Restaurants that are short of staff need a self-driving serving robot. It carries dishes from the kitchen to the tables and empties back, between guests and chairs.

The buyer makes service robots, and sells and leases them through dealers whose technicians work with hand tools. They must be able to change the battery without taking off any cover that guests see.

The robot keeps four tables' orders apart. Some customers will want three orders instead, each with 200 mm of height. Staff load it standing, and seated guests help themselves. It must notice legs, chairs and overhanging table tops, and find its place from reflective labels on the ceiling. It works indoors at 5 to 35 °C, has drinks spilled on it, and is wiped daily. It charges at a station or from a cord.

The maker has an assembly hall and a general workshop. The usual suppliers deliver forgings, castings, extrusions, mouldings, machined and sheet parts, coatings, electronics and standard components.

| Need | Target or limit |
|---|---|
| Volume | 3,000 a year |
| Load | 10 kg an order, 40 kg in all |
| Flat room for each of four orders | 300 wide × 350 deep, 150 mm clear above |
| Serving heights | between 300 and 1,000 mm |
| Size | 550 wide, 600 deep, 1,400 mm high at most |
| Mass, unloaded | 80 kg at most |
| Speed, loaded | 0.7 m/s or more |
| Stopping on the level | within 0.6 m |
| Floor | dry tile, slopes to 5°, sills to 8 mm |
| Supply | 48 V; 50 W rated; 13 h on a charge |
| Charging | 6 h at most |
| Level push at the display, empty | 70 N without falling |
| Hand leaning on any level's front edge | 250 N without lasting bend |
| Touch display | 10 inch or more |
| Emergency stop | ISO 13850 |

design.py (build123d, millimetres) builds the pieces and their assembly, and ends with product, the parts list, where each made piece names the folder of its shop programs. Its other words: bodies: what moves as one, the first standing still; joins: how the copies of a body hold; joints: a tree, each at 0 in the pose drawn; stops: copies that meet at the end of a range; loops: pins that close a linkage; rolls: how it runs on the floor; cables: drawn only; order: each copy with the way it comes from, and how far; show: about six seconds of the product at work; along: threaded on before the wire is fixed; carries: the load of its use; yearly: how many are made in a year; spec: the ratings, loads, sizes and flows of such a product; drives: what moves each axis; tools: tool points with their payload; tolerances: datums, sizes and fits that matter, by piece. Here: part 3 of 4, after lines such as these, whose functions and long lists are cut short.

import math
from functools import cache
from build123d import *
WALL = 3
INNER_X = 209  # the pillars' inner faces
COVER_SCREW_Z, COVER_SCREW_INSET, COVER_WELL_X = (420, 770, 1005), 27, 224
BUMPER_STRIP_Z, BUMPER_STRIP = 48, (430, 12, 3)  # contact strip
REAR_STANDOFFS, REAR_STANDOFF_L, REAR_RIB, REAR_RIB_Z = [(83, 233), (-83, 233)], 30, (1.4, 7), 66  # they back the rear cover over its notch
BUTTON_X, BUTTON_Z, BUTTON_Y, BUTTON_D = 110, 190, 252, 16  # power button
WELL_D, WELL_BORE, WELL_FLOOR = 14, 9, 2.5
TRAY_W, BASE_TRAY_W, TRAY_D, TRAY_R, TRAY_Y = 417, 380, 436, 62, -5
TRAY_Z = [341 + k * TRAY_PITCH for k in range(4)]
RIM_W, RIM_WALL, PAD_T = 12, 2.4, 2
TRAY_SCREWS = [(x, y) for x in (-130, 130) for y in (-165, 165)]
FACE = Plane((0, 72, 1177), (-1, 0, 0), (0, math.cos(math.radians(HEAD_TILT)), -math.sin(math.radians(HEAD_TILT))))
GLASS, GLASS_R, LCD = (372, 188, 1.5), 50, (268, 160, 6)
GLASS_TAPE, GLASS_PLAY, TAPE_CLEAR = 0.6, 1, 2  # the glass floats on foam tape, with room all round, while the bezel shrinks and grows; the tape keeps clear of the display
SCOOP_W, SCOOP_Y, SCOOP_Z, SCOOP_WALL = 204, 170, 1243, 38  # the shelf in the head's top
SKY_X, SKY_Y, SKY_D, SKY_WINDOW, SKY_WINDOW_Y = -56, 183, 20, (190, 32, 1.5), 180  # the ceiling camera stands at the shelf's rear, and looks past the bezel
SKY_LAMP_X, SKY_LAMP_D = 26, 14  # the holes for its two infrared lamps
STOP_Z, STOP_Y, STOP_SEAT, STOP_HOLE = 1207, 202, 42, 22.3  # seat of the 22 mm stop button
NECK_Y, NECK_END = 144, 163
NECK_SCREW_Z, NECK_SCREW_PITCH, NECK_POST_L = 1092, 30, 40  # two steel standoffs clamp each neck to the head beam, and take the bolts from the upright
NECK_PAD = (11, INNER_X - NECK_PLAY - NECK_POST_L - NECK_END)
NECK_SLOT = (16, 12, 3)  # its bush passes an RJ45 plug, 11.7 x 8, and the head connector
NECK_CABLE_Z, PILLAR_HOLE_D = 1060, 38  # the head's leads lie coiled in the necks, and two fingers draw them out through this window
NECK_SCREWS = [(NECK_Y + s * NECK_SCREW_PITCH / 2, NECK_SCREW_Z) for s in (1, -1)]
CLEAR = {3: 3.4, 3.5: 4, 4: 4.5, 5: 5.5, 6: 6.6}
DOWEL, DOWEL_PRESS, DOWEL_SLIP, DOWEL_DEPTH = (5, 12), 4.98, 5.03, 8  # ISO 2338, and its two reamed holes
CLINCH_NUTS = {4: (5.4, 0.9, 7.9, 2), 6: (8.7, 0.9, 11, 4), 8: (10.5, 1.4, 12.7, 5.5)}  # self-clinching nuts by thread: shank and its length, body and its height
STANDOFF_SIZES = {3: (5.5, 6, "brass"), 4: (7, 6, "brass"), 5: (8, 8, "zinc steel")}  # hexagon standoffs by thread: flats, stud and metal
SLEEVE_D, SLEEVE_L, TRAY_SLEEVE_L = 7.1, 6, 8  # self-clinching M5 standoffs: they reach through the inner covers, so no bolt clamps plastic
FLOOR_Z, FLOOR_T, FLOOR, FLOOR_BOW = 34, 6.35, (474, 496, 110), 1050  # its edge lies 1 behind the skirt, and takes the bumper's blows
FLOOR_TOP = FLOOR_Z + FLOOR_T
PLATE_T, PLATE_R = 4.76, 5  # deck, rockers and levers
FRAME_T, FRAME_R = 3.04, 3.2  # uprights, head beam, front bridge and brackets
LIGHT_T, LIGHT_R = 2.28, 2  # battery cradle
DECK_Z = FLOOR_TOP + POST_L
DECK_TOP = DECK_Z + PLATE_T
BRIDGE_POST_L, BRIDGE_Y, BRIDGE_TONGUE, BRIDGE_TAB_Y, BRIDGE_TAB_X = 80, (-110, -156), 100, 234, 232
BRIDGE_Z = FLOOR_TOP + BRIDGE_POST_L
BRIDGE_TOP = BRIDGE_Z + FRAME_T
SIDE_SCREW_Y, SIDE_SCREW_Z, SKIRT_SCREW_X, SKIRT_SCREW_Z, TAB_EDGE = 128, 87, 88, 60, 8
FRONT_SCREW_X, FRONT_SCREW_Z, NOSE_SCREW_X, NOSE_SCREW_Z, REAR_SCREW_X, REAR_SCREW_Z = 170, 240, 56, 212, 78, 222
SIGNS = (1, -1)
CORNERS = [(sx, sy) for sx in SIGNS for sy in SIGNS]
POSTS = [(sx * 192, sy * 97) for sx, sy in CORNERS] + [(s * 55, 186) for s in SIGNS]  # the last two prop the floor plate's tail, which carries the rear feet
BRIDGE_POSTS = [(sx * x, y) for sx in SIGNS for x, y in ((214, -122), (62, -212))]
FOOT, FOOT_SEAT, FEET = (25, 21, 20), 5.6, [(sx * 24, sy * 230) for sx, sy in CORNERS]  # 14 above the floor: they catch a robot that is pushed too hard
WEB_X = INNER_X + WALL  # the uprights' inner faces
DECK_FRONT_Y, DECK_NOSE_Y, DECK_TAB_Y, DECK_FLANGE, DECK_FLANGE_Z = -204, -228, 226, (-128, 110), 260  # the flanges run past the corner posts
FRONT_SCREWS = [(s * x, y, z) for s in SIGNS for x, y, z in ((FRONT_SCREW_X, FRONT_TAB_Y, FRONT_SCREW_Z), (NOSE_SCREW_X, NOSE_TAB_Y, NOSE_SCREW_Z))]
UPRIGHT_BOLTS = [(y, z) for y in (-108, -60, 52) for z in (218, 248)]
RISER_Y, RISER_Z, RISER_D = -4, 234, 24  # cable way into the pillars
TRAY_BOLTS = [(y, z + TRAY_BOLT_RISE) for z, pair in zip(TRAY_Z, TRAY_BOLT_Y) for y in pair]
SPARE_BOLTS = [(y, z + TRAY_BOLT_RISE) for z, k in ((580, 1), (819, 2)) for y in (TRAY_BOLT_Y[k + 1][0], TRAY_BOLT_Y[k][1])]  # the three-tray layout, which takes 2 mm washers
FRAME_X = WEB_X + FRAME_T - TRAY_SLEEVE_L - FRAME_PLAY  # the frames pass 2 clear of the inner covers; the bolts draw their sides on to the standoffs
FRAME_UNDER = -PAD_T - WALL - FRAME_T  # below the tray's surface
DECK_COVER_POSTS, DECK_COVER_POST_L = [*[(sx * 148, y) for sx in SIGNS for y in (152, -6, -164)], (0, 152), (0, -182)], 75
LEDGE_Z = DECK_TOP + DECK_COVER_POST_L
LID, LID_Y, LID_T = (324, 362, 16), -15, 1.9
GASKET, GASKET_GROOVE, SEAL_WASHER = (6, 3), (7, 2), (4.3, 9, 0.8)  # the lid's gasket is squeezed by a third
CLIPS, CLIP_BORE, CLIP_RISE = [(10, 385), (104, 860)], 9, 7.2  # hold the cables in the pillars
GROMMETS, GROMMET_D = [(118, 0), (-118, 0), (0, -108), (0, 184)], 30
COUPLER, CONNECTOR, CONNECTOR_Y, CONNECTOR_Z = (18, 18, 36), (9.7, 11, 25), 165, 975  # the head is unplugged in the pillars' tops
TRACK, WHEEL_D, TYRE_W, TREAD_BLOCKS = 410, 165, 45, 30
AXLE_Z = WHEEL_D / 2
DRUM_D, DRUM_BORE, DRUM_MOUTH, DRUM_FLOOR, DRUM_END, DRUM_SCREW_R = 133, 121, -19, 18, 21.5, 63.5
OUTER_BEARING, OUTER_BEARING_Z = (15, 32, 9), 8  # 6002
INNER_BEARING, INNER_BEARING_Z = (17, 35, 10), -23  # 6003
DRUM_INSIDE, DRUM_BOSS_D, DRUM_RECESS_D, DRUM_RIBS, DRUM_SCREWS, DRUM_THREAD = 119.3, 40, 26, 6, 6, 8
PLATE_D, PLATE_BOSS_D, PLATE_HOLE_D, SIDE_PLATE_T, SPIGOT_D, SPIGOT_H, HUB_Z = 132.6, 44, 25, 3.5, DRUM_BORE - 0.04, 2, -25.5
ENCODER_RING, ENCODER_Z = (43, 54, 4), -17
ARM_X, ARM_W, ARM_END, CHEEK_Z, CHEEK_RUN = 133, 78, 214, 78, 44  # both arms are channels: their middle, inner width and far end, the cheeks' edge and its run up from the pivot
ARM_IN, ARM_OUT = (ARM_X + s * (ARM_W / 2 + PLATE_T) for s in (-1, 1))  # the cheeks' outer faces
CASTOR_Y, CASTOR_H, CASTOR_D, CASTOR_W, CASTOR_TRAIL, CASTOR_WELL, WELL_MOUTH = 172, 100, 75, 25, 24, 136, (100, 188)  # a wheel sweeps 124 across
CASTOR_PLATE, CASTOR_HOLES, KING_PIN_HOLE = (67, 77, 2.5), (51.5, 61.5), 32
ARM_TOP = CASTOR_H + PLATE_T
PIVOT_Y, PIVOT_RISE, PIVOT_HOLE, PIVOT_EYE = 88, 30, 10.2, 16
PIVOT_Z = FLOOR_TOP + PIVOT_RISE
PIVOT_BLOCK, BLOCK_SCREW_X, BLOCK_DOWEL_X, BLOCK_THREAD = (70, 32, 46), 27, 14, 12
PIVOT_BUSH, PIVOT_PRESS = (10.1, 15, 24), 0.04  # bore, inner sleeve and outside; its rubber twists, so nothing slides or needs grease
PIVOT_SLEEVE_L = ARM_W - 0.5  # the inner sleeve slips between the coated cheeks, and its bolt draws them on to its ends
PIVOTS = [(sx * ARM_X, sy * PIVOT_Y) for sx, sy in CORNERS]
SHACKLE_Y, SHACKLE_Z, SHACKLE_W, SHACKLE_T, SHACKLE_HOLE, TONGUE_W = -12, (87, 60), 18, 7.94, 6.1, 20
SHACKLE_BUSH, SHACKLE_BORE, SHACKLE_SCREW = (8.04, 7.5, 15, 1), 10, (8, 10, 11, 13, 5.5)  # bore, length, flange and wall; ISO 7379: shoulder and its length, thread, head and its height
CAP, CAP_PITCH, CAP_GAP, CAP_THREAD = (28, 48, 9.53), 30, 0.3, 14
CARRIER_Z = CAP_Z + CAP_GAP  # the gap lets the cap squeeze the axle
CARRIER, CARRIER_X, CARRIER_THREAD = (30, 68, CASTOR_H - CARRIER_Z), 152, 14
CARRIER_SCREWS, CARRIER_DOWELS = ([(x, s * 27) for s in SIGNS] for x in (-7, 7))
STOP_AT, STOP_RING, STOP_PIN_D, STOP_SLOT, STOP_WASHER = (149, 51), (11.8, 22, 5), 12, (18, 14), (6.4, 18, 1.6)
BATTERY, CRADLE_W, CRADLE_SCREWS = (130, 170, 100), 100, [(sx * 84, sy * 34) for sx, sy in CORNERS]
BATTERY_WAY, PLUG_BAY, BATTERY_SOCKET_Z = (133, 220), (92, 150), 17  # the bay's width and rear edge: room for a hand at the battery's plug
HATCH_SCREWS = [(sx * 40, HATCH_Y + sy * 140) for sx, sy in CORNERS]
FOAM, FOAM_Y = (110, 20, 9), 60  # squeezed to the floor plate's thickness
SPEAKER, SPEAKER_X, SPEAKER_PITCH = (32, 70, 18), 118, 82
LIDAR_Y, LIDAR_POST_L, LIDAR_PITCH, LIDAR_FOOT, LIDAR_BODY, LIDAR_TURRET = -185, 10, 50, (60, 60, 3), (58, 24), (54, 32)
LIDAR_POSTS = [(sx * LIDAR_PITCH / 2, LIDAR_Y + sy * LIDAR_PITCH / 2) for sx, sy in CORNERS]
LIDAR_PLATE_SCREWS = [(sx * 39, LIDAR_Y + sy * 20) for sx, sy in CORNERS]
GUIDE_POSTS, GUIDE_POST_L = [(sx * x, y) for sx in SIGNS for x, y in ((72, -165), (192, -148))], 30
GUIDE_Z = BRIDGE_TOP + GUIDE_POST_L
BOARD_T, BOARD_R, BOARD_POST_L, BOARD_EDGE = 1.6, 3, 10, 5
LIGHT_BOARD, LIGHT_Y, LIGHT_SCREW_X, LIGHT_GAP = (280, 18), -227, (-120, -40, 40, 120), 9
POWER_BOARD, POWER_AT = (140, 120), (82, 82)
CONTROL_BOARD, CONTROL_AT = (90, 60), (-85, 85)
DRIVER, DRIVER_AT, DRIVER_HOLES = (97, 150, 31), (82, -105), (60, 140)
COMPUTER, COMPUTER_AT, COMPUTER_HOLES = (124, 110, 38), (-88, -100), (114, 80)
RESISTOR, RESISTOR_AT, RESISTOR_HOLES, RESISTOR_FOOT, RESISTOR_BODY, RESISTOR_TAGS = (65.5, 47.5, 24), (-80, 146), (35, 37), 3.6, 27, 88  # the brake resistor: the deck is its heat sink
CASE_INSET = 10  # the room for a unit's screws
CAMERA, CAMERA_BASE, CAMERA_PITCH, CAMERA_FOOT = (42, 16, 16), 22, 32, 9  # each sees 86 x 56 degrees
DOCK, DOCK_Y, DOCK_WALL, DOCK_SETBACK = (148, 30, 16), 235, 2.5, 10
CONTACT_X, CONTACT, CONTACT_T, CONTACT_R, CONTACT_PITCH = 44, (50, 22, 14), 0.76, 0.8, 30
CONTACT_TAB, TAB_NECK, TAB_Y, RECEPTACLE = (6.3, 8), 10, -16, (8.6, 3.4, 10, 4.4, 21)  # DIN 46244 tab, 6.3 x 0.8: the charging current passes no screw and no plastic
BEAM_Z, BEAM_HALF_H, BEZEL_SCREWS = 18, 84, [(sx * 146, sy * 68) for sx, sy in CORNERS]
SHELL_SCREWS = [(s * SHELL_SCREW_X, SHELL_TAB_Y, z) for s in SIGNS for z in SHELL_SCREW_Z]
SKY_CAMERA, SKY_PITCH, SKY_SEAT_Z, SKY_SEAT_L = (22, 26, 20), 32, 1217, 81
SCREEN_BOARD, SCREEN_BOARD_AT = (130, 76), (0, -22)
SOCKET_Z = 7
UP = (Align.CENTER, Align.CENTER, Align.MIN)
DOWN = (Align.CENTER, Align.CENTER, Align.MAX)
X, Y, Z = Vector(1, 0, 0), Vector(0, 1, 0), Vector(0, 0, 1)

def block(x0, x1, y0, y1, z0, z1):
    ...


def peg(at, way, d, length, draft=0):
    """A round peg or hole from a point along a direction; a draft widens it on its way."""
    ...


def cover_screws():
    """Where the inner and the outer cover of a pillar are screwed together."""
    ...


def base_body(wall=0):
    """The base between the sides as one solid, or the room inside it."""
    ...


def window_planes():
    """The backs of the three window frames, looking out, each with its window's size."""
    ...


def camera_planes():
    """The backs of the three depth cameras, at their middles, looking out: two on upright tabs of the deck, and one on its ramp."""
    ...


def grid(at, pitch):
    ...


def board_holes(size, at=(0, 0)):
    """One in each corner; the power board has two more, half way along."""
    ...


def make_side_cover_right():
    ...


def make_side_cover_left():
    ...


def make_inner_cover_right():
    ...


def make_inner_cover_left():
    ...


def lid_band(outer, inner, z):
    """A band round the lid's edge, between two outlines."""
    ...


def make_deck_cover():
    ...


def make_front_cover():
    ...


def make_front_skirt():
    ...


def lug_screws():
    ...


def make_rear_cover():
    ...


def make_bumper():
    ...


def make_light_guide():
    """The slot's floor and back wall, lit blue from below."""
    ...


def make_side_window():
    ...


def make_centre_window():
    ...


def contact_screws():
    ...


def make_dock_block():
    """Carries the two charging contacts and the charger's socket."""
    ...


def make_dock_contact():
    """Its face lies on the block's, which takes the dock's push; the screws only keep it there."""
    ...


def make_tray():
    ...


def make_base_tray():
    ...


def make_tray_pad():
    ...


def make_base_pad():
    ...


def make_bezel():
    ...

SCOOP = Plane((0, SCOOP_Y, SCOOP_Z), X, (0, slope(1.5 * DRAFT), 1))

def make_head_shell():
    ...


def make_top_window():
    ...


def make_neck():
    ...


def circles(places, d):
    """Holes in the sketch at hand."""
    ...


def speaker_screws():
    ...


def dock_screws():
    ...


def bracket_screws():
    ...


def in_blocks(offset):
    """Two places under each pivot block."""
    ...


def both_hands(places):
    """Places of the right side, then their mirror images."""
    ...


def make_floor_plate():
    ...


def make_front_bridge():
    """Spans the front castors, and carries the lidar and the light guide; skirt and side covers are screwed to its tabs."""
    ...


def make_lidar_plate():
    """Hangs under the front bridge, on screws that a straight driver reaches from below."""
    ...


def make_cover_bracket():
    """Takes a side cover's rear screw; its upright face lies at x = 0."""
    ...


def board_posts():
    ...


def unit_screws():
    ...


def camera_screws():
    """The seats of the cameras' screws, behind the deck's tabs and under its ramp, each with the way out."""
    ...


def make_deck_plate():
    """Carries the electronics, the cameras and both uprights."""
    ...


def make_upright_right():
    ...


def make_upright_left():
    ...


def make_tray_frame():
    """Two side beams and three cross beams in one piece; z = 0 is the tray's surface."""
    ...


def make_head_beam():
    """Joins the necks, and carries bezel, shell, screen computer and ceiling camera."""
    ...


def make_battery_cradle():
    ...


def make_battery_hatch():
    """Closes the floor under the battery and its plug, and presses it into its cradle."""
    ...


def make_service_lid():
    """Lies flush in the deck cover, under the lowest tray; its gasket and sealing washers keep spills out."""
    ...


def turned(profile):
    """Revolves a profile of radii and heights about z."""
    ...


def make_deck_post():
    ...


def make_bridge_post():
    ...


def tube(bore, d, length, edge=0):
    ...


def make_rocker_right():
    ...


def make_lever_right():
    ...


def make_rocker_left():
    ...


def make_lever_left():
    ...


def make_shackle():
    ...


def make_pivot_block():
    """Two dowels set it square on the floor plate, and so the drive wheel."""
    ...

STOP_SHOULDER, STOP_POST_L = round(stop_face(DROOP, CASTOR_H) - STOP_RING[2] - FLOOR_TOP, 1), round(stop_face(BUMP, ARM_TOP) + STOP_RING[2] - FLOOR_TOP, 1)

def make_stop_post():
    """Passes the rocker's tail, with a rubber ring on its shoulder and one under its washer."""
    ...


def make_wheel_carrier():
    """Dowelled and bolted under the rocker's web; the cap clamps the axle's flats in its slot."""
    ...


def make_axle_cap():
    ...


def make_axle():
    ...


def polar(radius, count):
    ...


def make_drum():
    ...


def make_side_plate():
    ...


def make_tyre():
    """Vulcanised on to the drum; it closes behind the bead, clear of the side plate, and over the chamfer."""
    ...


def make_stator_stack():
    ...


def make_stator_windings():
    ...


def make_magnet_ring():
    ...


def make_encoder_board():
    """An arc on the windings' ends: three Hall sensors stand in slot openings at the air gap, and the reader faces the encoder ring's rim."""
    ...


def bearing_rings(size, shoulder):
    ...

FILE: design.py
def make_castor_plate():
    wide, long, thick = CASTOR_PLATE
    with BuildPart() as plate:
        with BuildSketch():
            RectangleRounded(wide, long, 6)
            circles(grid((0, 0), CASTOR_HOLES), 8.2)
        extrude(amount=-thick)
        turned([(0, -thick), (18, -thick), (23, -6.5), (5, -6.5), (5, -14.2), (7.4, -14.2), (4.8, -16.6), (0, -16.6)])  # upper race and king pin
    return plate.part


def make_castor_fork():
    top, axle = -11.5, CASTOR_D / 2 - CASTOR_H
    with BuildPart() as fork:
        with BuildSketch(Plane.YZ):
            with Locations((0, top - CASTOR_H)):
                RectangleRounded(37, 2 * CASTOR_H, 6)
                RectangleRounded(32, 2 * CASTOR_H - 5, 3.5, mode=Mode.SUBTRACT)
        extrude(amount=CASTOR_D, both=True)
        with BuildSketch(Plane.XZ) as side:
            Polygon((25, top), (-25, top), (-CASTOR_TRAIL - 13, axle - 12), (-CASTOR_TRAIL + 4, axle - 12), (25, top - 9), align=None)
            fillet(side.vertices().group_by(Axis.Y)[0], 6)
        extrude(amount=CASTOR_D, both=True, mode=Mode.INTERSECT)
        turned([(0, top), (25, top), (23, -6.7), (0, -6.7)])  # lower race
        add(peg((0, 0, 0), -Z, 10.2, 20), mode=Mode.SUBTRACT)
        add(peg((-CASTOR_TRAIL, -20, axle), Y, 8, 40))
        for s in SIGNS:  # bolt head and nut
            with BuildSketch(Plane((-CASTOR_TRAIL, s * 18.5, axle), X, s * Y)):
                RegularPolygon(6.5, 6, major_radius=False)
            extrude(amount=5)
    return fork.part


def make_castor_wheel():
    rim, half = CASTOR_D / 2, CASTOR_W / 2
    axle = Vector(-CASTOR_TRAIL, 0, rim - CASTOR_H)
    with BuildPart() as wheel:
        with BuildSketch(Plane.XY.offset(axle.Z)) as section:
            side = [(4.1, 15.8), (9.2, 15.8), (9.2, 5), (24.8, 5), (24.8, half - 0.8), (28.5, half - 0.8), (28.5, half), (rim, half)]
            Polygon(*[(axle.X + r, y) for r, y in side], *[(axle.X + r, -y) for r, y in side[::-1]], align=None)
            fillet(section.vertices().group_by(Axis.X)[-1], 4)
        revolve(axis=Axis(axle, Y))
    return wheel.part


def pivot_bush():
    """The outer sleeve with its rubber, and the inner sleeve; both lie about their middles."""
    bore, inner, outer = PIVOT_BUSH
    return Pos(0, 0, -PIVOT_BLOCK[0] / 2) * tube(inner + 0.1, outer + PIVOT_PRESS, PIVOT_BLOCK[0], 0.5), Pos(0, 0, -PIVOT_SLEEVE_L / 2) * tube(bore, inner, PIVOT_SLEEVE_L, 0.3)


def make_shackle_bush():
    bore, length, flange_d, wall = SHACKLE_BUSH
    body = (SHACKLE_BORE + PIVOT_PRESS) / 2
    with BuildPart() as bush:
        turned([(bore / 2, wall - length), (body - 0.2, wall - length), (body, wall - length + 0.6), (body, 0), (flange_d / 2, 0), (flange_d / 2, wall), (bore / 2 + 0.5, wall), (bore / 2, wall - 0.5)])
    return bush.part


def make_shackle_screw():
    d, length, shank, head, high = SHACKLE_SCREW
    with BuildPart() as bolt:
        turned([(0, -shank), (2.4, -shank), (3, 0.6 - shank), (3, 0), (d / 2, 0), (d / 2, length), (head / 2, length), (head / 2, length + high - 0.5), (head / 2 - 0.5, length + high), (0, length + high)])
        with BuildSketch(Plane.XY.offset(length + high)):
            RegularPolygon(2, 6, major_radius=False)
        extrude(amount=-3.3, mode=Mode.SUBTRACT)
    return bolt.part


def hexagon_nut(d, flats, high, collar=0):
    """A standard nut; a lock nut has a collar for its nylon ring."""
    with BuildPart() as nut:
        with BuildSketch():
            RegularPolygon(flats / 2, 6, major_radius=False)
        extrude(amount=high)
        Cylinder(0.47 * flats, high + collar, align=UP)
        Cylinder(d / 2, high + collar, align=UP, mode=Mode.SUBTRACT)
    return nut.part


def make_dowel():
    with BuildPart() as pin:
        Cylinder(DOWEL[0] / 2, DOWEL[1], align=UP)
        chamfer(pin.edges().filter_by(GeomType.CIRCLE), 0.5)
    return pin.part


def make_foot():
    """With its moulded-in washer."""
    top, sole, high = FOOT
    with BuildPart() as foot:
        turned([(2.65, 0), (top / 2, 0), (sole / 2, -high), (5.5, -high), (5.5, -FOOT_SEAT), (2.65, -FOOT_SEAT)])
        fillet(foot.edges().group_by(Axis.Z)[0].sort_by(SortBy.RADIUS)[-1], 1.9)
    return foot.part


def make_receptacle():
    """Its spring edges are drawn a little closer than the tab is thick; its mouth lies at z = 0."""
    wide, high, deep, barrel, length = RECEPTACLE
    with BuildPart() as receptacle:
        with BuildSketch():
            RectangleRounded(wide, high, 1)
        extrude(amount=deep)
        add(peg((0, 0, deep), Z, barrel, length - deep))
        Box(CONTACT_TAB[0] + 0.1, CONTACT_T - 0.04, CONTACT_TAB[1], align=UP, mode=Mode.SUBTRACT)
    return receptacle.part

def make_battery():
    with BuildPart() as pack:
        with BuildSketch():
            RectangleRounded(*BATTERY[:2], 8)
        extrude(amount=BATTERY[2])
        fillet(pack.edges().group_by(Axis.Z)[-1], 3)
        add(block(-8, 8, BATTERY[1] / 2 - 1, BATTERY[1] / 2 + 6, BATTERY_SOCKET_Z - 5, BATTERY_SOCKET_Z + 5))  # XT60 socket
    return pack.part


def make_battery_foam():
    with BuildPart() as strip:
        Box(*FOAM, align=UP)
    return strip.part


def make_lid_gasket():
    """At its free thickness, under the lid."""
    with BuildPart() as ring:
        extrude(lid_band(-0.5, -0.5 - GASKET[0], 0), -GASKET[1])
    return ring.part


def connector(size):
    """A mated in-line connector, on its adhesive pad."""
    with BuildPart() as body:
        Box(*size, align=(Align.MIN, Align.CENTER, Align.MIN))
        chamfer(body.edges().filter_by(Axis.Z), 1)
    return body.part


def cased(size, holes, ribs):
    """An electronic unit: a finned case on a base plate with four screw holes."""
    wide, long, high = size
    across = holes[0] > wide - 15
    with BuildPart() as unit:
        with BuildSketch():
            RectangleRounded(wide, long, 3)
            circles(grid((0, 0), holes), CLEAR[4])
        extrude(amount=2)
        Box(wide - 2 * CASE_INSET * across, long - 2 * CASE_INSET * (not across), high, align=UP)
        with Locations((0, 0, high)):
            with GridLocations(9, 0, ribs, 1):
                Box(5, long, 12, mode=Mode.SUBTRACT)
    return unit.part


def make_motor_driver():
    return cased(DRIVER, DRIVER_HOLES, 9)


def make_computer():
    return cased(COMPUTER, COMPUTER_HOLES, 10)


def make_brake_resistor():
    long, wide, high = RESISTOR
    with BuildPart() as resistor:
        with BuildSketch():
            Rectangle(long, wide)
            circles(grid((0, 0), RESISTOR_HOLES), CLEAR[4])
        extrude(amount=RESISTOR_FOOT)
        with BuildSketch(Plane.YZ) as housing:
            Rectangle(RESISTOR_BODY, high, align=(Align.CENTER, Align.MIN))
            fillet(housing.vertices().group_by(Axis.Y)[-1], 6)
        extrude(amount=long / 2, both=True)
        add(peg((-RESISTOR_TAGS / 2, 0, high / 2), X, 3, RESISTOR_TAGS))  # a solder tag at each end
    return resistor.part


def make_lidar():
    with BuildPart() as lidar:
        with BuildSketch():
            RectangleRounded(*LIDAR_FOOT[:2], 5)
            circles(grid((0, 0), (LIDAR_PITCH, LIDAR_PITCH)), CLEAR[3])
        extrude(amount=LIDAR_FOOT[2])
        Cylinder(LIDAR_BODY[0] / 2, LIDAR_BODY[1], align=UP)
        Cylinder(LIDAR_TURRET[0] / 2, LIDAR_BODY[1] + LIDAR_TURRET[1], align=UP)
        chamfer(lidar.edges().group_by(Axis.Z)[-1], 3)
    return lidar.part


def make_depth_camera():
    with BuildPart() as camera:
        with BuildSketch():
            RectangleRounded(*CAMERA[:2], 2)
        extrude(amount=CAMERA[2])
        add([peg((x, 0, CAMERA[2]), -Z, d, 0.5) for x, d in ((-CAMERA_BASE / 2, 6), (0, 4), (CAMERA_BASE / 2, 6))], mode=Mode.SUBTRACT)  # imagers and projector
        add([peg(at, way, 3, 7) for at, way in camera_threads()], mode=Mode.SUBTRACT)
    return camera.part


def camera_threads():
    """Two M3 in its back, and two in its underside."""
    return [(Vector(s * CAMERA_PITCH / 2, y, z), way) for s in SIGNS for y, z, way in ((0, 0, Z), (-CAMERA[1] / 2, CAMERA_FOOT, Y))]


def make_ceiling_camera():
    with BuildPart() as camera:
        with BuildSketch():
            RectangleRounded(2 * SKY_LAMP_X + SKY_LAMP_D, SKY_CAMERA[1], 3)
            circles([(s * SKY_PITCH / 2, 0) for s in SIGNS], CLEAR[3])
        extrude(amount=2)
        Box(*SKY_CAMERA[:2], 10, align=UP)
        Cylinder(7, SKY_CAMERA[2], align=UP)
        with Locations((SKY_LAMP_X, 0), (-SKY_LAMP_X, 0)):  # the lamps light the ceiling's reflective labels
            Cylinder(5, SKY_CAMERA[2] + 2, align=UP)
    return camera.part


def make_loudspeaker():
    with BuildPart() as box:
        with BuildSketch():
            SlotCenterToCenter(SPEAKER_PITCH, 12, rotation=90)
            circles([(0, s * SPEAKER_PITCH / 2) for s in SIGNS], CLEAR[4])
        extrude(amount=3)
        with BuildSketch():
            RectangleRounded(*SPEAKER[:2], 5)
        extrude(amount=SPEAKER[2])
        with BuildSketch():  # the cone lies sunk
            SlotOverall(54, 24, rotation=90)
        extrude(amount=2, mode=Mode.SUBTRACT)
    return box.part


def make_cover_glass():
    with BuildPart() as glass:
        with BuildSketch():
            RectangleRounded(*GLASS[:2], GLASS_R)
        extrude(amount=GLASS[2])
    return glass.part


def make_glass_tape():
    with BuildPart() as tape:
        with BuildSketch():
            RectangleRounded(*GLASS[:2], GLASS_R)
            RectangleRounded(LCD[0] + 2 * TAPE_CLEAR, LCD[1] + 2 * TAPE_CLEAR, TAPE_CLEAR, mode=Mode.SUBTRACT)
        extrude(amount=GLASS_TAPE)
    return tape.part


def make_display():
    with BuildPart() as panel:
        Box(*LCD, align=UP)
    return panel.part


def bare_board(size, holes, d=3.2):
    with BuildPart() as board:
        with BuildSketch():
            RectangleRounded(*size, BOARD_R)
            circles(holes, d)
        extrude(amount=BOARD_T)
    return board.part


def make_power_board():
    return bare_board(POWER_BOARD, board_holes(POWER_BOARD))


def make_control_board():
    return bare_board(CONTROL_BOARD, board_holes(CONTROL_BOARD))


def make_light_board():
    return bare_board(LIGHT_BOARD, [(x, 0) for x in LIGHT_SCREW_X])


def make_screen_computer():
    with BuildPart() as unit:
        add(bare_board(SCREEN_BOARD, board_holes(SCREEN_BOARD)))
        with Locations((0, 0, BOARD_T)):
            Box(36, 36, 8, align=UP)  # heat sink
            with Locations((56, 0), (-56, 0)):  # sockets
                Box(16, 44, 10, align=UP)
            with Locations((0, 31)):
                Box(70, 8, 5, align=UP)
    return unit.part


def make_contact_strip():
    wide, high, thick = BUMPER_STRIP
    return (base_body(-thick) - base_body(-0.05)) & block(-wide / 2, wide / 2, -300, -100, BUMPER_STRIP_Z - high / 2, BUMPER_STRIP_Z + high / 2)


def make_stop_body():
    with BuildPart() as body:
        turned([(0, -13), (11, -13), (11, 0), (14.75, 0), (14.75, 10), (13.75, 11), (9.15, 11), (9.15, 5), (0, 5)])
    return body.part


def make_stop_head():
    with BuildPart() as head:
        with Locations((0, 0, 20)):
            Cylinder(15, 19, align=UP)
        fillet(head.edges().group_by(Axis.Z)[-1], 9)
        add(peg((0, 0, 10), Z, 18, 12))
    return head.part


def make_stop_contacts():
    with BuildPart() as contacts:
        with Locations((0, 0, -13)):
            Box(29.5, 29.5, 6, align=DOWN)  # coupling
        fillet(contacts.edges().filter_by(Axis.Z), 2)
        with Locations((5, 0, -19), (-5, 0, -19)):
            Box(9.7, 38, 28, align=DOWN)
            with Locations((0, 19, -20), (0, -19, -20)):  # the wires go in at the blocks' ends
                Box(4.5, 12, 4.5, mode=Mode.SUBTRACT)
            with Locations((0, 14, -28), (0, -14, -28)):  # terminal screws
                Cylinder(3.25, 1, align=UP, mode=Mode.SUBTRACT)
    return contacts.part


def make_stop_nut():
    with BuildPart() as nut:
        with BuildSketch(Plane.XY.offset(-2)):
            Circle(14.5)
            circles([(0, 0)], 22)
            circles(polar(14.5, 12), 2.9)
        extrude(amount=-6)
    return nut.part


def make_button_body():
    """16 mm panel push button."""
    with BuildPart() as body:
        turned([(0, -26), (7, -26), (7, -15), (BUTTON_D / 2, -15), (BUTTON_D / 2, 0), (9, 0), (9, 1.2), (8.2, 2), (6.1, 2), (6.1, -3.1), (0, -3.1)])
        with Locations((4, 0, -26), (0, 0, -26), (-4, 0, -26)):  # solder tabs
            Box(0.5, 2.8, 7, align=DOWN)
    return body.part


def make_button_cap():
    with BuildPart() as cap:
        turned([(0, -0.5), (6, -0.5), (6, 2.1), (5.8, 2.3), (0, 2.3)])
    return cap.part


def make_charge_socket():
    """Takes a 5.5 x 2.1 barrel plug."""
    with BuildPart() as socket:
        turned([(0, -13), (3.25, -13), (3.25, -8), (4, -8), (4, 0), (5, 0), (5, 2), (2.85, 2), (2.85, -7), (1, -7), (1, 0), (0, 0)])
    return socket.part


def panel_nut(flats, bore, high):
    """As sold on its switch or socket, 2 behind the collar."""
    with BuildPart() as nut:
        with BuildSketch(Plane.XY.offset(-2)):
            RegularPolygon(flats / 2, 6, major_radius=False)
            Circle(bore / 2, mode=Mode.SUBTRACT)
        extrude(amount=-high)
    return nut.part


def standoff(d, length):
    """Hexagonal, with a stud below and a tapped hole above."""
    flats, stud, _ = STANDOFF_SIZES[d]
    with BuildPart() as spacer:
        with BuildSketch():
            RegularPolygon(flats / 2, 6, major_radius=False)
        extrude(amount=length)
        Cylinder(d / 2, stud, align=DOWN)
        add(peg((0, 0, length), -Z, d, 2.5 * d), mode=Mode.SUBTRACT)
    return spacer.part


def clinch_nut(d):
    shank, length, body, high = CLINCH_NUTS[d]
    with BuildPart() as nut:
        turned([(d / 2, -length), (shank / 2, -length), (shank / 2, 0), (body / 2, 0), (body / 2, high), (d / 2, high)])
    return nut.part


def make_cable_clip():
    with BuildPart() as clip:
        with BuildSketch():
            RectangleRounded(19, 19, 2)
        extrude(amount=2)
        with BuildSketch(Plane.XZ):
            with Locations((0, CLIP_RISE)):
                Circle(CLIP_BORE / 2 + 1.2)
                Circle(CLIP_BORE / 2, mode=Mode.SUBTRACT)
        extrude(amount=3, both=True)
    return clip.part


def make_grommet():
    bore, neck, lip = GROMMET_D / 2 - 3, GROMMET_D / 2, GROMMET_D / 2 + 2.5
    with BuildPart() as ring:
        turned([(bore, -2), (neck - 0.5, -2), (neck + 1.2, 0), (neck, 0), (neck, PLATE_T), (lip, PLATE_T), (lip, PLATE_T + 2), (bore, PLATE_T + 2)])
    return ring.part


def snap_bush(hole, panel):
    """Lines a cable hole: a flange on one side of the panel, and barbed fingers that reach the other."""
    body = hole / 2 - 0.05
    with BuildPart() as bush:
        turned([(body - 0.8, -panel - 1.8), (body - 0.3, -panel - 1.8), (body + 0.45, -panel - 0.1), (body, -panel - 0.1), (body, 0), (body + 1, 0), (body + 1, 1), (body - 0.8, 1)])
        with BuildSketch():
            with PolarLocations(body, 6):
                Rectangle(3, 1)
        extrude(amount=-panel - 2, mode=Mode.SUBTRACT)
    return bush.part


def make_neck_bush():
    """Lines the neck's slot, and still passes an RJ45 plug; a barbed finger above and one below hold it."""
    wide, high, radius = NECK_SLOT
    body, tip = high / 2 - 0.05, -WALL - 1.8
    with BuildPart() as bush:
        for grow, length in ((-0.05, tip), (0.75, 1)):  # body and flange
            with BuildSketch():
                RectangleRounded(wide + 2 * grow, high + 2 * grow, radius + grow)
            extrude(amount=length)
        with BuildSketch(Plane.YZ):
            Polygon((body - 0.5, tip), (body, tip), (body + 0.7, -WALL - 0.1), (body - 0.5, -WALL - 0.1), align=None)
            mirror(about=Plane.YZ)
        extrude(amount=3, both=True)
        with BuildSketch():
            with GridLocations(7, 0, 2, 1):
                Rectangle(1, 2 * high)
        extrude(amount=tip, mode=Mode.SUBTRACT)
        with BuildSketch():
            RectangleRounded(wide - 1.7, high - 1.7, radius - 0.85)
        extrude(amount=tip, both=True, mode=Mode.SUBTRACT)
    return bush.part


HEADS = {"ISO4762": {3: (5.5, 3), 4: (7, 4), 5: (8.5, 5), 6: (10, 6)}, "ISO7380": {4: (7.6, 2.2), 5: (9.5, 2.75), 6: (10.5, 3.3), 8: (14, 4.4), 10: (17.5, 5.5)}, "TAPPING": {2.9: (5.5, 2.4), 3.5: (6.6, 2.9)}, "ISO10642": {4: (8.96, 2.48)}}


@cache
def screw(name):
    """A standard screw by its name, such as "ISO4762 M4x12"."""
    kind, size = name.split()
    d, length = map(float, size.lstrip("M").split("x"))
    across, high = HEADS[kind][d]
    head = {"ISO4762": [(d / 2, 0), (across / 2, 0), (across / 2, 0.9 * high), (0.45 * across, high), (0, high)], "ISO10642": [(d / 2, -high), (across / 2, 0), (0, 0)]}
    domed = [(d / 2, 0), (across / 2, 0), (across / 2, 0.2 * high), (0.42 * across, 0.62 * high), (0.24 * across, high), (0, high)]
    tip = [(0.1 * d, -length), (d / 2, 0.8 * d - length)] if kind == "TAPPING" else [(0.4 * d, -length), (d / 2, 0.1 * d - length)]
    with BuildPart() as bolt:
        turned([(0, -length), *tip, *head.get(kind, domed)])
        with BuildSketch(Plane.XY.offset(high * (kind != "ISO10642"))):
            if kind == "TAPPING":
                Rectangle(0.8 * d, 0.2 * d)
                Rectangle(0.2 * d, 0.8 * d)
            else:
                RegularPolygon((0.4 if kind == "ISO4762" else 0.31) * d, 6, major_radius=False)
        extrude(amount=-0.55 * high, mode=Mode.SUBTRACT)
    return bolt.part


# ---- Places
def seat(at, way=Z):
    """The place of a piece that stands on a point and looks along a direction."""
    return Plane(at, z_dir=way).location


def level(places, z, way=Z):
    return [seat((x, y, z), way) for x, y in places]


def both_sides(x, places, outward):
    """Seats on the right pillar, then on the left."""
    return [seat((s * x, y, z), s * outward * X) for s in SIGNS for y, z in places]


SIDES = [Location(), Rot(0, 0, 180)]  # right and left
WHEELS = [side * Location((TRACK / 2, 0, AXLE_Z), (0, 90, 0)) for side in SIDES]
CARRIERS = [side * Pos(CARRIER_X, 0, CARRIER_Z) for side in SIDES]
CASTORS = [Vector(sx * ARM_X, sy * CASTOR_Y, CASTOR_H) for sx, sy in CORNERS]
CASTOR_AXLES = [at + Vector(0, CASTOR_TRAIL, CASTOR_D / 2 - CASTOR_H) for at in CASTORS]
CASTOR_SCREWS = [p for at in CASTORS for p in grid((at.X, at.Y), CASTOR_HOLES)]
HEAD = FACE.location
STOP = Plane((0, STOP_Y, STOP_Z), Z, Y).location
BUTTON = Plane((BUTTON_X, BUTTON_Y, BUTTON_Z), X, Y).location
SOCKET = Plane((0, DOCK_Y + DOCK[1] / 2, FLOOR_TOP + SOCKET_Z), X, Y).location
BOARD_Z, LIGHT_Z, LIDAR_Z = DECK_TOP + BOARD_POST_L, GUIDE_Z - LIGHT_GAP - BOARD_T, BRIDGE_Z + LIDAR_POST_L
BEAM_BACK, WEB_OUT, LID_TOP = BEAM_Z + FRAME_T, WEB_X + FRAME_T, LEDGE_Z + WALL + LID_T
SCREEN_POSTS = board_holes(SCREEN_BOARD, SCREEN_BOARD_AT)
RING_Z = (FLOOR_TOP + STOP_SHOULDER, FLOOR_TOP + STOP_POST_L - STOP_RING[2])
PIVOT_AXES = [(sy * PIVOT_Y, PIVOT_Z) for sy in SIGNS]  # rear and front
SHACKLE_PINS = [(SHACKLE_Y, z) for z in SHACKLE_Z]
SHACKLE_X = ARM_IN - SHACKLE_BUSH[3] - 0.5  # its face; it floats 0.5 each way on its pins, for an offset between the arms
TABS = [Vector(s * CONTACT_X, DOCK_Y + TAB_Y - 0.2, FLOOR_TOP + DOCK[2] + CONTACT_T / 2) for s in SIGNS]

# Each use of a screw: its size and its seats. The machine screws are bought with a locking patch (DIN 267-28).
SCREWS = {
    "Post screw": ("ISO7380 M6x16", level(POSTS + BRIDGE_POSTS + both_hands([STOP_AT]), FLOOR_Z, -Z)),
    "Block screw": ("ISO7380 M6x16", level(in_blocks(BLOCK_SCREW_X), FLOOR_Z, -Z)),
    "Pivot screw": ("ISO7380 M10x100", both_sides(ARM_OUT, PIVOT_AXES, 1)),
    "Stop screw": ("ISO7380 M6x12", level(both_hands([STOP_AT]), FLOOR_TOP + STOP_POST_L + STOP_WASHER[2])),
    "Bridge screw": ("ISO7380 M6x12", level(BRIDGE_POSTS, BRIDGE_TOP)),
    "Bracket screw": ("ISO7380 M5x10", level(bracket_screws(), FLOOR_TOP + FRAME_T)),
    "Foot screw": ("ISO7380 M5x12", level(FEET, FLOOR_Z - FOOT_SEAT, -Z)),
    "Deck screw": ("ISO7380 M6x16", level(POSTS, DECK_TOP)),
    "Castor screw": ("ISO7380 M8x14", level(CASTOR_SCREWS, CASTOR_H - CASTOR_PLATE[2], -Z)),
    "Carrier screw": ("ISO7380 M6x16", [at * place for at in CARRIERS for place in level(CARRIER_SCREWS, CARRIER[2] + PLATE_T)]),
    "Cap screw": ("ISO4762 M6x20", [at * seat((0, s * CAP_PITCH / 2, -CAP_GAP - CAP[2]), -Z) for at in CARRIERS for s in SIGNS]),
    "Drum screw": ("ISO4762 M3x10", [at * place for at in WHEELS for place in level(polar(DRUM_SCREW_R, DRUM_SCREWS), DRUM_MOUTH - SIDE_PLATE_T, -Z)]),
    "Cradle screw": ("ISO7380 M5x8", level(CRADLE_SCREWS, FLOOR_TOP + LIGHT_T)),
    "Hatch screw": ("ISO7380 M5x10", level(HATCH_SCREWS, FLOOR_Z - FRAME_T, -Z)),
    "Speaker screw": ("ISO7380 M4x8", level(speaker_screws(), FLOOR_TOP + 3)),
    "Dock screw": ("TAPPING 3.5x16", level(dock_screws(), FLOOR_Z, -Z)),
    "Contact screw": ("TAPPING 2.9x9.5", level([(x, DOCK_Y - 2) for x in contact_screws()], FLOOR_TOP + DOCK[2] + CONTACT_T)),
    "Skirt screw": ("ISO7380 M4x8", [seat((s * SKIRT_SCREW_X, -BRIDGE_TAB_Y - WELL_FLOOR, SKIRT_SCREW_Z), -Y) for s in SIGNS]),
    "Front screw": ("TAPPING 3.5x16", [seat((x, y + PLATE_T, z), Y) for x, y, z in FRONT_SCREWS]),
    "Rear screw": ("TAPPING 3.5x16", [seat((s * REAR_SCREW_X, DECK_TAB_Y - PLATE_T, REAR_SCREW_Z), -Y) for s in SIGNS]),
    "Lug screw": ("ISO7380 M4x10", level(lug_screws(), FLOOR_Z - WALL, -Z)),
    "Lidar screw": ("ISO4762 M3x8", level(LIDAR_POSTS, LIDAR_Z + LIDAR_FOOT[2])),
    "Lidar plate screw": ("ISO7380 M4x8", level(LIDAR_PLATE_SCREWS, BRIDGE_Z - FRAME_T, -Z)),
    "Light screw": ("TAPPING 2.9x9.5", level([(x, LIGHT_Y) for x in LIGHT_SCREW_X], LIGHT_Z, -Z)),
    "Guide screw": ("ISO7380 M4x10", level(GUIDE_POSTS, GUIDE_Z + WALL)),
    "Camera screw": ("ISO4762 M3x10", [seat(at, way) for at, way in camera_screws()]),
    "Unit screw": ("ISO7380 M4x8", level(unit_screws(), DECK_TOP + 2)),
    "Resistor screw": ("ISO7380 M4x8", level(grid(RESISTOR_AT, RESISTOR_HOLES), DECK_TOP + RESISTOR_FOOT)),
    "Board screw": ("ISO4762 M3x6", level(board_posts(), BOARD_Z + BOARD_T)),
    "Lid screw": ("ISO7380 M4x12", level(DECK_COVER_POSTS, LID_TOP + SEAL_WASHER[2])),
    "Upright screw": ("ISO4762 M6x12", both_sides(WEB_OUT, UPRIGHT_BOLTS, 1)),
    "Frame screw": ("ISO7380 M5x10", [place for k in range(0, len(TRAY_BOLTS), 2) for place in both_sides(FRAME_X - FRAME_T, TRAY_BOLTS[k:k + 2], -1)]),
    "Spare screw": ("ISO7380 M5x6", both_sides(INNER_X, SPARE_BOLTS, -1)),
    "Tray screw": ("ISO10642 M4x8", [seat((x, y + TRAY_Y, z - PAD_T)) for z in TRAY_Z for x, y in TRAY_SCREWS]),
    "Bezel screw": ("TAPPING 3.5x13", [HEAD * place for place in level(BEZEL_SCREWS, BEAM_BACK)]),
    "Screen screw": ("ISO4762 M3x6", [HEAD * place for place in level(SCREEN_POSTS, BEAM_BACK + BOARD_POST_L + BOARD_T)]),
    "Ceiling screw": ("ISO4762 M3x6", level([(SKY_X + s * SKY_PITCH / 2, SKY_Y) for s in SIGNS], SKY_SEAT_Z + 2)),
    "Shell screw": ("ISO4762 M3x6", [seat(Vector(at) + Y * WELL_FLOOR, Y) for at in SHELL_SCREWS]),
    "Neck screw": ("ISO4762 M5x16", both_sides(WEB_OUT, NECK_SCREWS, 1)),
    "Pillar screw": ("TAPPING 3.5x13", both_sides(COVER_WELL_X - WELL_FLOOR, cover_screws(), -1)),
    "Side screw": ("ISO7380 M4x8", both_sides(BRIDGE_TAB_X + WELL_FLOOR, [(s * SIDE_SCREW_Y, SIDE_SCREW_Z) for s in SIGNS], 1)),
}
# Each use of a standoff: its thread, its length and its seats.
STANDOFFS = {
    "Lidar standoff": (3, LIDAR_POST_L, level(LIDAR_POSTS, BRIDGE_Z)),
    "Rear standoff": (4, REAR_STANDOFF_L, level(REAR_STANDOFFS, FLOOR_TOP)),
    "Guide standoff": (4, GUIDE_POST_L, level(GUIDE_POSTS, BRIDGE_TOP)),
    "Board standoff": (3, BOARD_POST_L, level(board_posts(), DECK_TOP)),
    "Cover standoff": (4, DECK_COVER_POST_L, level(DECK_COVER_POSTS, DECK_TOP)),
    "Neck standoff": (5, NECK_POST_L, both_sides(NECK_END + NECK_PAD[1], NECK_SCREWS, 1)),
    "Screen standoff": (3, BOARD_POST_L, [HEAD * place for place in level(SCREEN_POSTS, BEAM_BACK)]),
}
# Each use of a snap bush: its hole, its panel and its seats.
SNAP_BUSHES = {
    "Riser bush": (RISER_D, PLATE_T + FRAME_T, both_sides(WEB_OUT, [(RISER_Y, RISER_Z)], 1)),
    "Pillar bush": (PILLAR_HOLE_D, FRAME_T, both_sides(WEB_OUT, [(NECK_Y, NECK_CABLE_Z)], 1)),
}


def at_each(places, piece):
    return [place * piece for place in places]


def screws(use):
    size, places = SCREWS[use]
    return at_each(places, screw(size))


def standoffs(use):
    d, length, places = STANDOFFS[use]
    return at_each(places, standoff(d, length))


def snap_bushes(use):
    hole, panel, places = SNAP_BUSHES[use]
    return at_each(places, snap_bush(hole, panel))


def in_wheels(piece, z=0):
    return at_each([at * Pos(0, 0, z) for at in WHEELS], piece)


if __name__ == "__main__":
    outer_rings, inner_rings = bearing_rings(OUTER_BEARING, 20.4), bearing_rings(INNER_BEARING, 22.8)
    outer_sleeve, inner_sleeve = pivot_bush()
    assembly = Compound(children=[
        Pos(0, 0, FLOOR_Z) * make_floor_plate(),  # Floor plate-1
        *at_each(level(POSTS, FLOOR_TOP), make_deck_post()),  # Deck post
        *at_each(level(BRIDGE_POSTS, FLOOR_TOP), make_bridge_post()),  # Bridge post
        Location() * make_front_bridge(),  # Front bridge-1
        *at_each([Pos(s * BRIDGE_TAB_X, SIDE_SCREW_Y, FLOOR_TOP) * side for s, side in zip(SIGNS, SIDES)], make_cover_bracket()),  # Cover bracket
        *at_each(level(FEET, FLOOR_Z), make_foot()),  # Tip foot
        Location() * make_rocker_right(),  # Right rocker-1
        Location() * make_rocker_left(),  # Left rocker-1
        Location() * make_lever_right(),  # Right lever-1
        Location() * make_lever_left(),  # Left lever-1
        *at_each([Pos(x, y, FLOOR_TOP) for x, y in PIVOTS], make_pivot_block()),  # Pivot block
        *at_each(level(in_blocks(BLOCK_DOWEL_X), FLOOR_TOP + DOWEL_DEPTH, -Z), make_dowel()),  # Block dowel
        *at_each(both_sides(ARM_X, PIVOT_AXES, 1), outer_sleeve),  # Pivot bush outer sleeve
        *at_each(both_sides(ARM_X, PIVOT_AXES, 1), inner_sleeve),  # Pivot bush inner sleeve
        *at_each(both_sides(ARM_IN, PIVOT_AXES, -1), hexagon_nut(10, 16, 8.4, 3)),  # Pivot nut
        *at_each([Plane((s * SHACKLE_X, SHACKLE_Y, sum(SHACKLE_Z) / 2), Z, s * X).location for s in SIGNS], make_shackle()),  # Shackle
        *at_each(both_sides(SHACKLE_X, SHACKLE_PINS, 1), make_shackle_bush()),  # Shackle bush
        *at_each(both_sides(ARM_IN, SHACKLE_PINS, -1), make_shackle_screw()),  # Shackle screw
        *at_each(both_sides(ARM_IN + PLATE_T, SHACKLE_PINS, 1), hexagon_nut(6, 10, 5.2)),  # Shackle nut
        *at_each([Pos(at) for at in CASTORS], make_castor_plate()),  # Castor plate
        *at_each([Location(at, (0, 0, -90)) for at in CASTORS], make_castor_fork()),  # Castor fork
        *at_each([Location(at, (0, 0, -90)) for at in CASTORS], make_castor_wheel()),  # Castor wheel
        *at_each(level(both_hands([STOP_AT]), FLOOR_TOP), make_stop_post()),  # Stop post
        *at_each([seat((x, y, z)) for x, y in both_hands([STOP_AT]) for z in RING_Z], tube(*STOP_RING)),  # Stop ring
        *at_each(level(both_hands([STOP_AT]), FLOOR_TOP + STOP_POST_L), tube(*STOP_WASHER)),  # Stop washer
        *at_each(CARRIERS, make_wheel_carrier()),  # Wheel carrier
        *at_each([at * place for at in CARRIERS for place in level(CARRIER_DOWELS, CARRIER[2] - DOWEL_DEPTH)], make_dowel()),  # Carrier dowel
        *at_each([at * Pos(0, 0, -CAP_GAP - CAP[2]) for at in CARRIERS], make_axle_cap()),  # Axle cap
        *in_wheels(make_axle()),  # Axle
        *in_wheels(make_stator_stack()),  # Stator
        *in_wheels(make_stator_windings()),  # Stator windings
        *in_wheels(make_encoder_board()),  # Encoder board
        *in_wheels(outer_rings[0], OUTER_BEARING_Z),  # Drum bearing inner ring
        *in_wheels(outer_rings[1], OUTER_BEARING_Z),  # Drum bearing outer ring
        *in_wheels(inner_rings[0], INNER_BEARING_Z),  # Plate bearing inner ring
        *in_wheels(inner_rings[1], INNER_BEARING_Z),  # Plate bearing outer ring
        *in_wheels(make_drum()),  # Drum
        *in_wheels(make_magnet_ring()),  # Magnet ring
        *in_wheels(make_side_plate()),  # Side plate
        *in_wheels(tube(*ENCODER_RING), ENCODER_Z),  # Encoder ring
        *in_wheels(make_tyre()),  # Tyre
        Pos(0, 0, FLOOR_TOP) * make_battery(),  # Battery-1
        Pos(0, 0, FLOOR_TOP) * make_battery_cradle(),  # Battery cradle-1
        Pos(0, 0, FLOOR_Z - FRAME_T) * make_battery_hatch(),  # Battery hatch-1
        *at_each([Pos(0, s * FOAM_Y, FLOOR_Z) for s in SIGNS], make_battery_foam()),  # Battery foam
        *at_each([Pos(s * SPEAKER_X, 0, FLOOR_TOP) for s in SIGNS], make_loudspeaker()),  # Loudspeaker
        Pos(0, DOCK_Y, FLOOR_TOP) * make_dock_block(),  # Dock block-1
        *at_each([Pos(s * CONTACT_X, DOCK_Y, FLOOR_TOP + DOCK[2]) for s in SIGNS], make_dock_contact()),  # Dock contact
        *at_each([Plane(at, X, -Y).location for at in TABS], make_receptacle()),  # Dock receptacle
        SOCKET * make_charge_socket(),  # Charge socket-1
        SOCKET * Pos(0, 0, 1.8 - DOCK_WALL) * panel_nut(10, 8, 2),  # Socket nut-1
        Pos(0, 0, BRIDGE_Z - FRAME_T) * make_lidar_plate(),  # Lidar plate-1
        Pos(0, LIDAR_Y, LIDAR_Z) * make_lidar(),  # Lidar-1
        Location() * make_light_guide(),  # Light guide-1
        Pos(0, LIGHT_Y, LIGHT_Z) * make_light_board(),  # Light board-1
        Location() * make_front_skirt(),  # Front skirt-1
        Location() * make_contact_strip(),  # Contact strip-1
        Location() * make_bumper(),  # Bumper-1
        Location() * make_deck_plate(),  # Deck plate-1

        *at_each(level(GROMMETS, DECK_Z), make_grommet()),  # Grommet
        *at_each([plane.location for plane in camera_planes()], make_depth_camera()),  # Depth camera
        Location() * make_front_cover(),  # Front cover-1
        *at_each([plane.location for plane, _ in window_planes()[:2]], make_side_window()),  # Side window
        window_planes()[2][0].location * make_centre_window(),  # Centre window-1
        Location() * make_rear_cover(),  # Rear cover-1
        BUTTON * make_button_body(),  # Power button body-1
        BUTTON * make_button_cap(),  # Power button cap-1
        BUTTON * Pos(0, 0, 2 - WALL) * panel_nut(18, BUTTON_D, 3),  # Power button nut-1
        Pos(*DRIVER_AT, DECK_TOP) * make_motor_driver(),  # Motor driver-1
        Pos(*COMPUTER_AT, DECK_TOP) * make_computer(),  # Computer-1
        Pos(*RESISTOR_AT, DECK_TOP) * make_brake_resistor(),  # Brake resistor-1
        Pos(*POWER_AT, BOARD_Z) * make_power_board(),  # Power board-1
        Pos(*CONTROL_AT, BOARD_Z) * make_control_board(),  # Control board-1
        Location() * make_deck_cover(),  # Deck cover-1
        Pos(0, 0, LEDGE_Z + WALL) * make_service_lid(),  # Service lid-1
        Pos(0, 0, LEDGE_Z + WALL) * make_lid_gasket(),  # Lid gasket-1
        *at_each(level(DECK_COVER_POSTS, LID_TOP), tube(*SEAL_WASHER)),  # Lid washer
        Location() * make_upright_right(),  # Right upright-1
        Location() * make_upright_left(),  # Left upright-1
        Location() * make_inner_cover_right(),  # Right inner cover-1
        Location() * make_inner_cover_left(),  # Left inner cover-1
        Location() * make_side_cover_right(),  # Right side cover-1
        Location() * make_side_cover_left(),  # Left side cover-1
        *at_each([Pos(0, 0, z) for z in TRAY_Z], make_tray_frame()),  # Tray frame
        Pos(0, TRAY_Y, TRAY_Z[0]) * make_base_tray(),  # Base tray-1
        Pos(0, TRAY_Y, TRAY_Z[0]) * make_base_pad(),  # Base pad-1
        *at_each([Pos(0, TRAY_Y, z) for z in TRAY_Z[1:]], make_tray()),  # Tray
        *at_each([Pos(0, TRAY_Y, z) for z in TRAY_Z[1:]], make_tray_pad()),  # Tray pad
        *at_each([Location(), Location((0, 2 * NECK_Y, 0), (0, 0, 180))], make_neck()),  # Neck
        Location() * make_head_beam(),  # Head beam-1
        HEAD * make_bezel(),  # Bezel-1
        HEAD * make_cover_glass(),  # Cover glass-1
        HEAD * Pos(0, 0, GLASS[2]) * make_glass_tape(),  # Glass tape-1
        HEAD * Pos(0, 0, GLASS[2]) * make_display(),  # Display-1
        HEAD * Pos(*SCREEN_BOARD_AT, BEAM_BACK + BOARD_POST_L) * make_screen_computer(),  # Screen computer-1
        Pos(SKY_X, SKY_Y, SKY_SEAT_Z) * make_ceiling_camera(),  # Ceiling camera-1
        Location() * make_head_shell(),  # Head shell-1
        SCOOP.location * Pos(0, SKY_WINDOW_Y - SCOOP_Y) * make_top_window(),  # Top window-1
        STOP * make_stop_body(),  # Stop button body-1
        STOP * make_stop_head(),  # Stop button head-1
        STOP * Pos(0, 0, 2 - WALL) * make_stop_nut(),  # Stop button nut-1
        STOP * make_stop_contacts(),  # Stop button contacts-1
        *at_each(level(CASTOR_SCREWS, ARM_TOP), clinch_nut(8)),  # Castor nut
        *at_each(both_sides(WEB_X - PLATE_T, UPRIGHT_BOLTS, -1), clinch_nut(6)),  # Upright nut
        *at_each([seat((x, y + TRAY_Y, z + FRAME_UNDER), -Z) for z in TRAY_Z for x, y in TRAY_SCREWS], clinch_nut(4)),  # Tray nut
        *at_each(both_sides(WEB_OUT, TRAY_BOLTS, -1), tube(5, SLEEVE_D, TRAY_SLEEVE_L)),  # Frame standoff
        *at_each(both_sides(WEB_OUT, SPARE_BOLTS, -1), tube(5, SLEEVE_D, SLEEVE_L)),  # Spare standoff
        *at_each(both_sides(NECK_END - FRAME_T, NECK_SCREWS, 1), tube(5, SLEEVE_D, SLEEVE_L)),  # Beam standoff
        *at_each(both_sides(WEB_OUT, NECK_SCREWS, -1), tube(5.1, SLEEVE_D, SLEEVE_L)),  # Neck sleeve
        *at_each([Plane((s * WEB_OUT, y, z), Y, s * X).location for s in SIGNS for y, z in CLIPS], make_cable_clip()),  # Cable clip
        *snap_bushes("Riser bush"),  # Riser bush
        *snap_bushes("Pillar bush"),  # Pillar bush
        *at_each([Plane((s * (NECK_END + WALL), NECK_Y, NECK_SCREW_Z), Y, s * X).location for s in SIGNS], make_neck_bush()),  # Neck bush
        Pos(WEB_OUT, CONNECTOR_Y, CONNECTOR_Z) * connector(CONNECTOR),  # Head connector-1
        Location((-WEB_OUT, CONNECTOR_Y, CONNECTOR_Z), (0, 0, 180)) * connector(COUPLER),  # Ethernet coupler-1
        *standoffs("Lidar standoff"),  # Lidar standoff
        *standoffs("Rear standoff"),  # Rear standoff
        *standoffs("Guide standoff"),  # Guide standoff
        *standoffs("Board standoff"),  # Board standoff
        *standoffs("Cover standoff"),  # Cover standoff
        *standoffs("Neck standoff"),  # Neck standoff
        *standoffs("Screen standoff"),  # Screen standoff
        *screws("Post screw"),  # Post screw
        *screws("Block screw"),  # Block screw
        *screws("Pivot screw"),  # Pivot screw
        *screws("Stop screw"),  # Stop screw
        *screws("Bracket screw"),  # Bracket screw
        *screws("Foot screw"),  # Foot screw
        *screws("Carrier screw"),  # Carrier screw
        *screws("Bridge screw"),  # Bridge screw
        *screws("Deck screw"),  # Deck screw
        *screws("Castor screw"),  # Castor screw
        *screws("Cap screw"),  # Cap screw
        *screws("Drum screw"),  # Drum screw
        *screws("Cradle screw"),  # Cradle screw
        *screws("Hatch screw"),  # Hatch screw
        *screws("Speaker screw"),  # Speaker screw
        *screws("Dock screw"),  # Dock screw
        *screws("Contact screw"),  # Contact screw
        *screws("Skirt screw"),  # Skirt screw
        *screws("Front screw"),  # Front screw
        *screws("Rear screw"),  # Rear screw
        *screws("Lug screw"),  # Lug screw
        *screws("Lidar screw"),  # Lidar screw
        *screws("Lidar plate screw"),  # Lidar plate screw
        *screws("Light screw"),  # Light screw
        *screws("Guide screw"),  # Guide screw
        *screws("Camera screw"),  # Camera screw
        *screws("Unit screw"),  # Unit screw
        *screws("Resistor screw"),  # Resistor screw
        *screws("Board screw"),  # Board screw
        *screws("Lid screw"),  # Lid screw
        *screws("Upright screw"),  # Upright screw
        *screws("Frame screw"),  # Frame screw
        *screws("Spare screw"),  # Spare screw
        *screws("Tray screw"),  # Tray screw
        *screws("Bezel screw"),  # Bezel screw
        *screws("Screen screw"),  # Screen screw
        *screws("Ceiling screw"),  # Ceiling screw
        *screws("Shell screw"),  # Shell screw
        *screws("Neck screw"),  # Neck screw
        *screws("Pillar screw"),  # Pillar screw
        *screws("Side screw"),  # Side screw
    ])


# ---- The product
def made(folder, material, finish, **more):
    return {"folder": folder, "material": material, "finish": finish, **more}


def bought(name, material, finish, grams, **more):
    return {"bought": name, "material": material, "finish": finish, "grams": grams, **more}


def thread(d, start, end, male=False, pitch=None):
    return {"male": male, "d": d, "pitch": pitch or {3: 0.5, 4: 0.7, 5: 0.8, 6: 1}[d], "from": list(start), "to": list(end)}


def copies(piece, *numbers):
    """Names of copies: up to a count, or from a first to a last."""
    first, last = numbers if len(numbers) == 2 else (1, *numbers)
    return [f"{piece}-{k}" for k in range(first, last + 1)]


def share(piece, each, k):
    """The copies that belong to the k-th of several like units."""
    return copies(piece, each * k + 1, each * (k + 1))


def put(names, way, travel):
    return {"put": [names] if isinstance(names, str) else names, "from": [round(v, 4) for v in way], "travel": travel}


def screwed(use, each=None, k=0, travel=22):
    """The steps for the screws or standoffs of one use, or of one unit: one for each way that they come from."""
    places = (SCREWS.get(use) or STANDOFFS[use])[-1]
    ways = {}
    for name in share(use, each or len(places), k):
        way = Plane(places[int(name.rpartition("-")[2]) - 1]).z_dir
        ways.setdefault(tuple(round(v, 4) + 0.0 for v in way), []).append(name)
    return [put(names, way, travel) for way, names in ways.items()]


def group(name, first, *steps):
    return {"group": name, "steps": [{"put": [first]}, *steps]}


def hub_motor(k, side):
    """Built in a jig that guides the drum against the magnets' pull; the tyre is on the drum before magnets and bearing go in."""
    n, out = k + 1, SIGNS[k] * X
    return [
        group(f"{side} drum", f"Drum-{n}", put(f"Tyre-{n}", out, 50), put([f"Drum bearing outer ring-{n}", f"Drum bearing inner ring-{n}"], -out, 50), put(f"Magnet ring-{n}", -out, 40)),
        group(f"{side} side plate", f"Side plate-{n}", put([f"Plate bearing outer ring-{n}", f"Plate bearing inner ring-{n}"], out, 20), put(f"Encoder ring-{n}", out, 15)),
        group(f"{side} motor", f"Axle-{n}", put([f"Stator-{n}", f"Stator windings-{n}", f"Encoder board-{n}"], out, 45), put(f"@{side} side plate", -out, 65), put(f"@{side} drum", out, 55), *screwed("Drum screw", DRUM_SCREWS, k)),
    ]


def arm(k, name, out, *more):
    """A lever or rocker with its pivot block; the bolt is tightened with the block square to the web, so that the rubber is at rest on a level floor."""
    n = k + 1
    return [
        group(f"block {n}", f"Pivot block-{n}", put([f"Pivot bush outer sleeve-{n}", f"Pivot bush inner sleeve-{n}"], X, 80), put(share("Block dowel", 2, k), -Z, 15)),
        group(name, f"{name.capitalize()}-1", put(share("Castor nut", 4, k), Z, 10), *more, put(f"@block {n}", -Z, 50), *screwed("Pivot screw", 1, k, 105), put(f"Pivot nut-{n}", -out, 20)),
    ]


def running_gear(k, side):
    """One side is built on the bench, and lowered on to its dowels and over its stop post; then the motor goes in from below."""
    n, out, (lower, upper) = k + 1, SIGNS[k] * X, share("Stop ring", 2, k)
    return [
        group(f"{side} carrier", f"Wheel carrier-{n}", put(share("Carrier dowel", 2, k), Z, 15)),
        *arm(2 * k, f"{side} lever", out), *arm(2 * k + 1, f"{side} rocker", out, put(f"@{side} carrier", -Z, 40), *screwed("Carrier screw", 2, k)),
        group(f"{side} shackle", f"Shackle-{n}", put(share("Shackle bush", 2, k), out, 15)),
        group(f"{side} gear", f"@{side} rocker", put(f"@{side} shackle", -out, 20), put(f"Shackle screw-{2 * k + 1}", -out, 30), put(f"@{side} lever", Y, 110), put(f"Shackle screw-{2 * k + 2}", -out, 30), put(share("Shackle nut", 2, k), out, 12)),
        put(lower, Z, 40), put(f"@{side} gear", Z, 160), *screwed("Block screw", 4, k), put(upper, Z, 15), put(f"Stop washer-{n}", Z, 10), *screwed("Stop screw", 1, k),
        *hub_motor(k, side), put(f"@{side} motor", -Z, 150), put(f"Axle cap-{n}", -Z, 60), *screwed("Cap screw", 2, k, 60),
    ]


def upright_sleeves(k):
    return share("Frame standoff", len(TRAY_BOLTS), k) + share("Spare standoff", len(SPARE_BOLTS), k) + share("Neck sleeve", len(NECK_SCREWS), k)


def pillar(k, side):
    out, name = SIGNS[k] * X, f"{side} upright"
    return [group(name, f"{name.capitalize()}-1", put(upright_sleeves(k), out, 15), put([*share("Cable clip", len(CLIPS), k), HEAD_PLUGS[k]], out, 15)), put(f"@{name}", out, 30)]


def tray_level(k):
    tray, pad_name = ("Base tray-1", "Base pad-1") if k == 0 else (f"Tray-{k}", f"Tray pad-{k}")
    frame = group(f"frame {k + 1}", f"Tray frame-{k + 1}", put(share("Tray nut", 4, k), -Z, 10))
    return [frame, put(f"@frame {k + 1}", -Y, 420), *screwed("Frame screw", 4, k), put(tray, Z, 40), *screwed("Tray screw", 4, k), put(pad_name, Z, 30)]


STEEL, SHELL, BLACK, WHITE, POWDER = "mild steel S235", "PC-ABS", "#17181a plastic", "#f1efe9 plastic", "black paint"
STRONG_STEEL = "structural steel S355"  # the top tray stands 280 out from its bolts, and bears a hand that leans on its edge
CASTOR_NAME = "swivel castor, top plate 77 x 67, 75 x 25 polyurethane, 24 trail, 75 kg"
PIVOT_NAME = f"bonded rubber pivot bush 10 x 24 x 70, inner sleeve {PIVOT_SLEEVE_L}, 1.8 N m a degree"
STATOR_NAME = "hub motor stator 109 x 24, 27 slots, wound for 48 V 250 W 7 N m, with Hall sensors and encoder reader"
STOP_NAME = "emergency stop button 22 mm, 30 mm head, twist release, 2 NC"
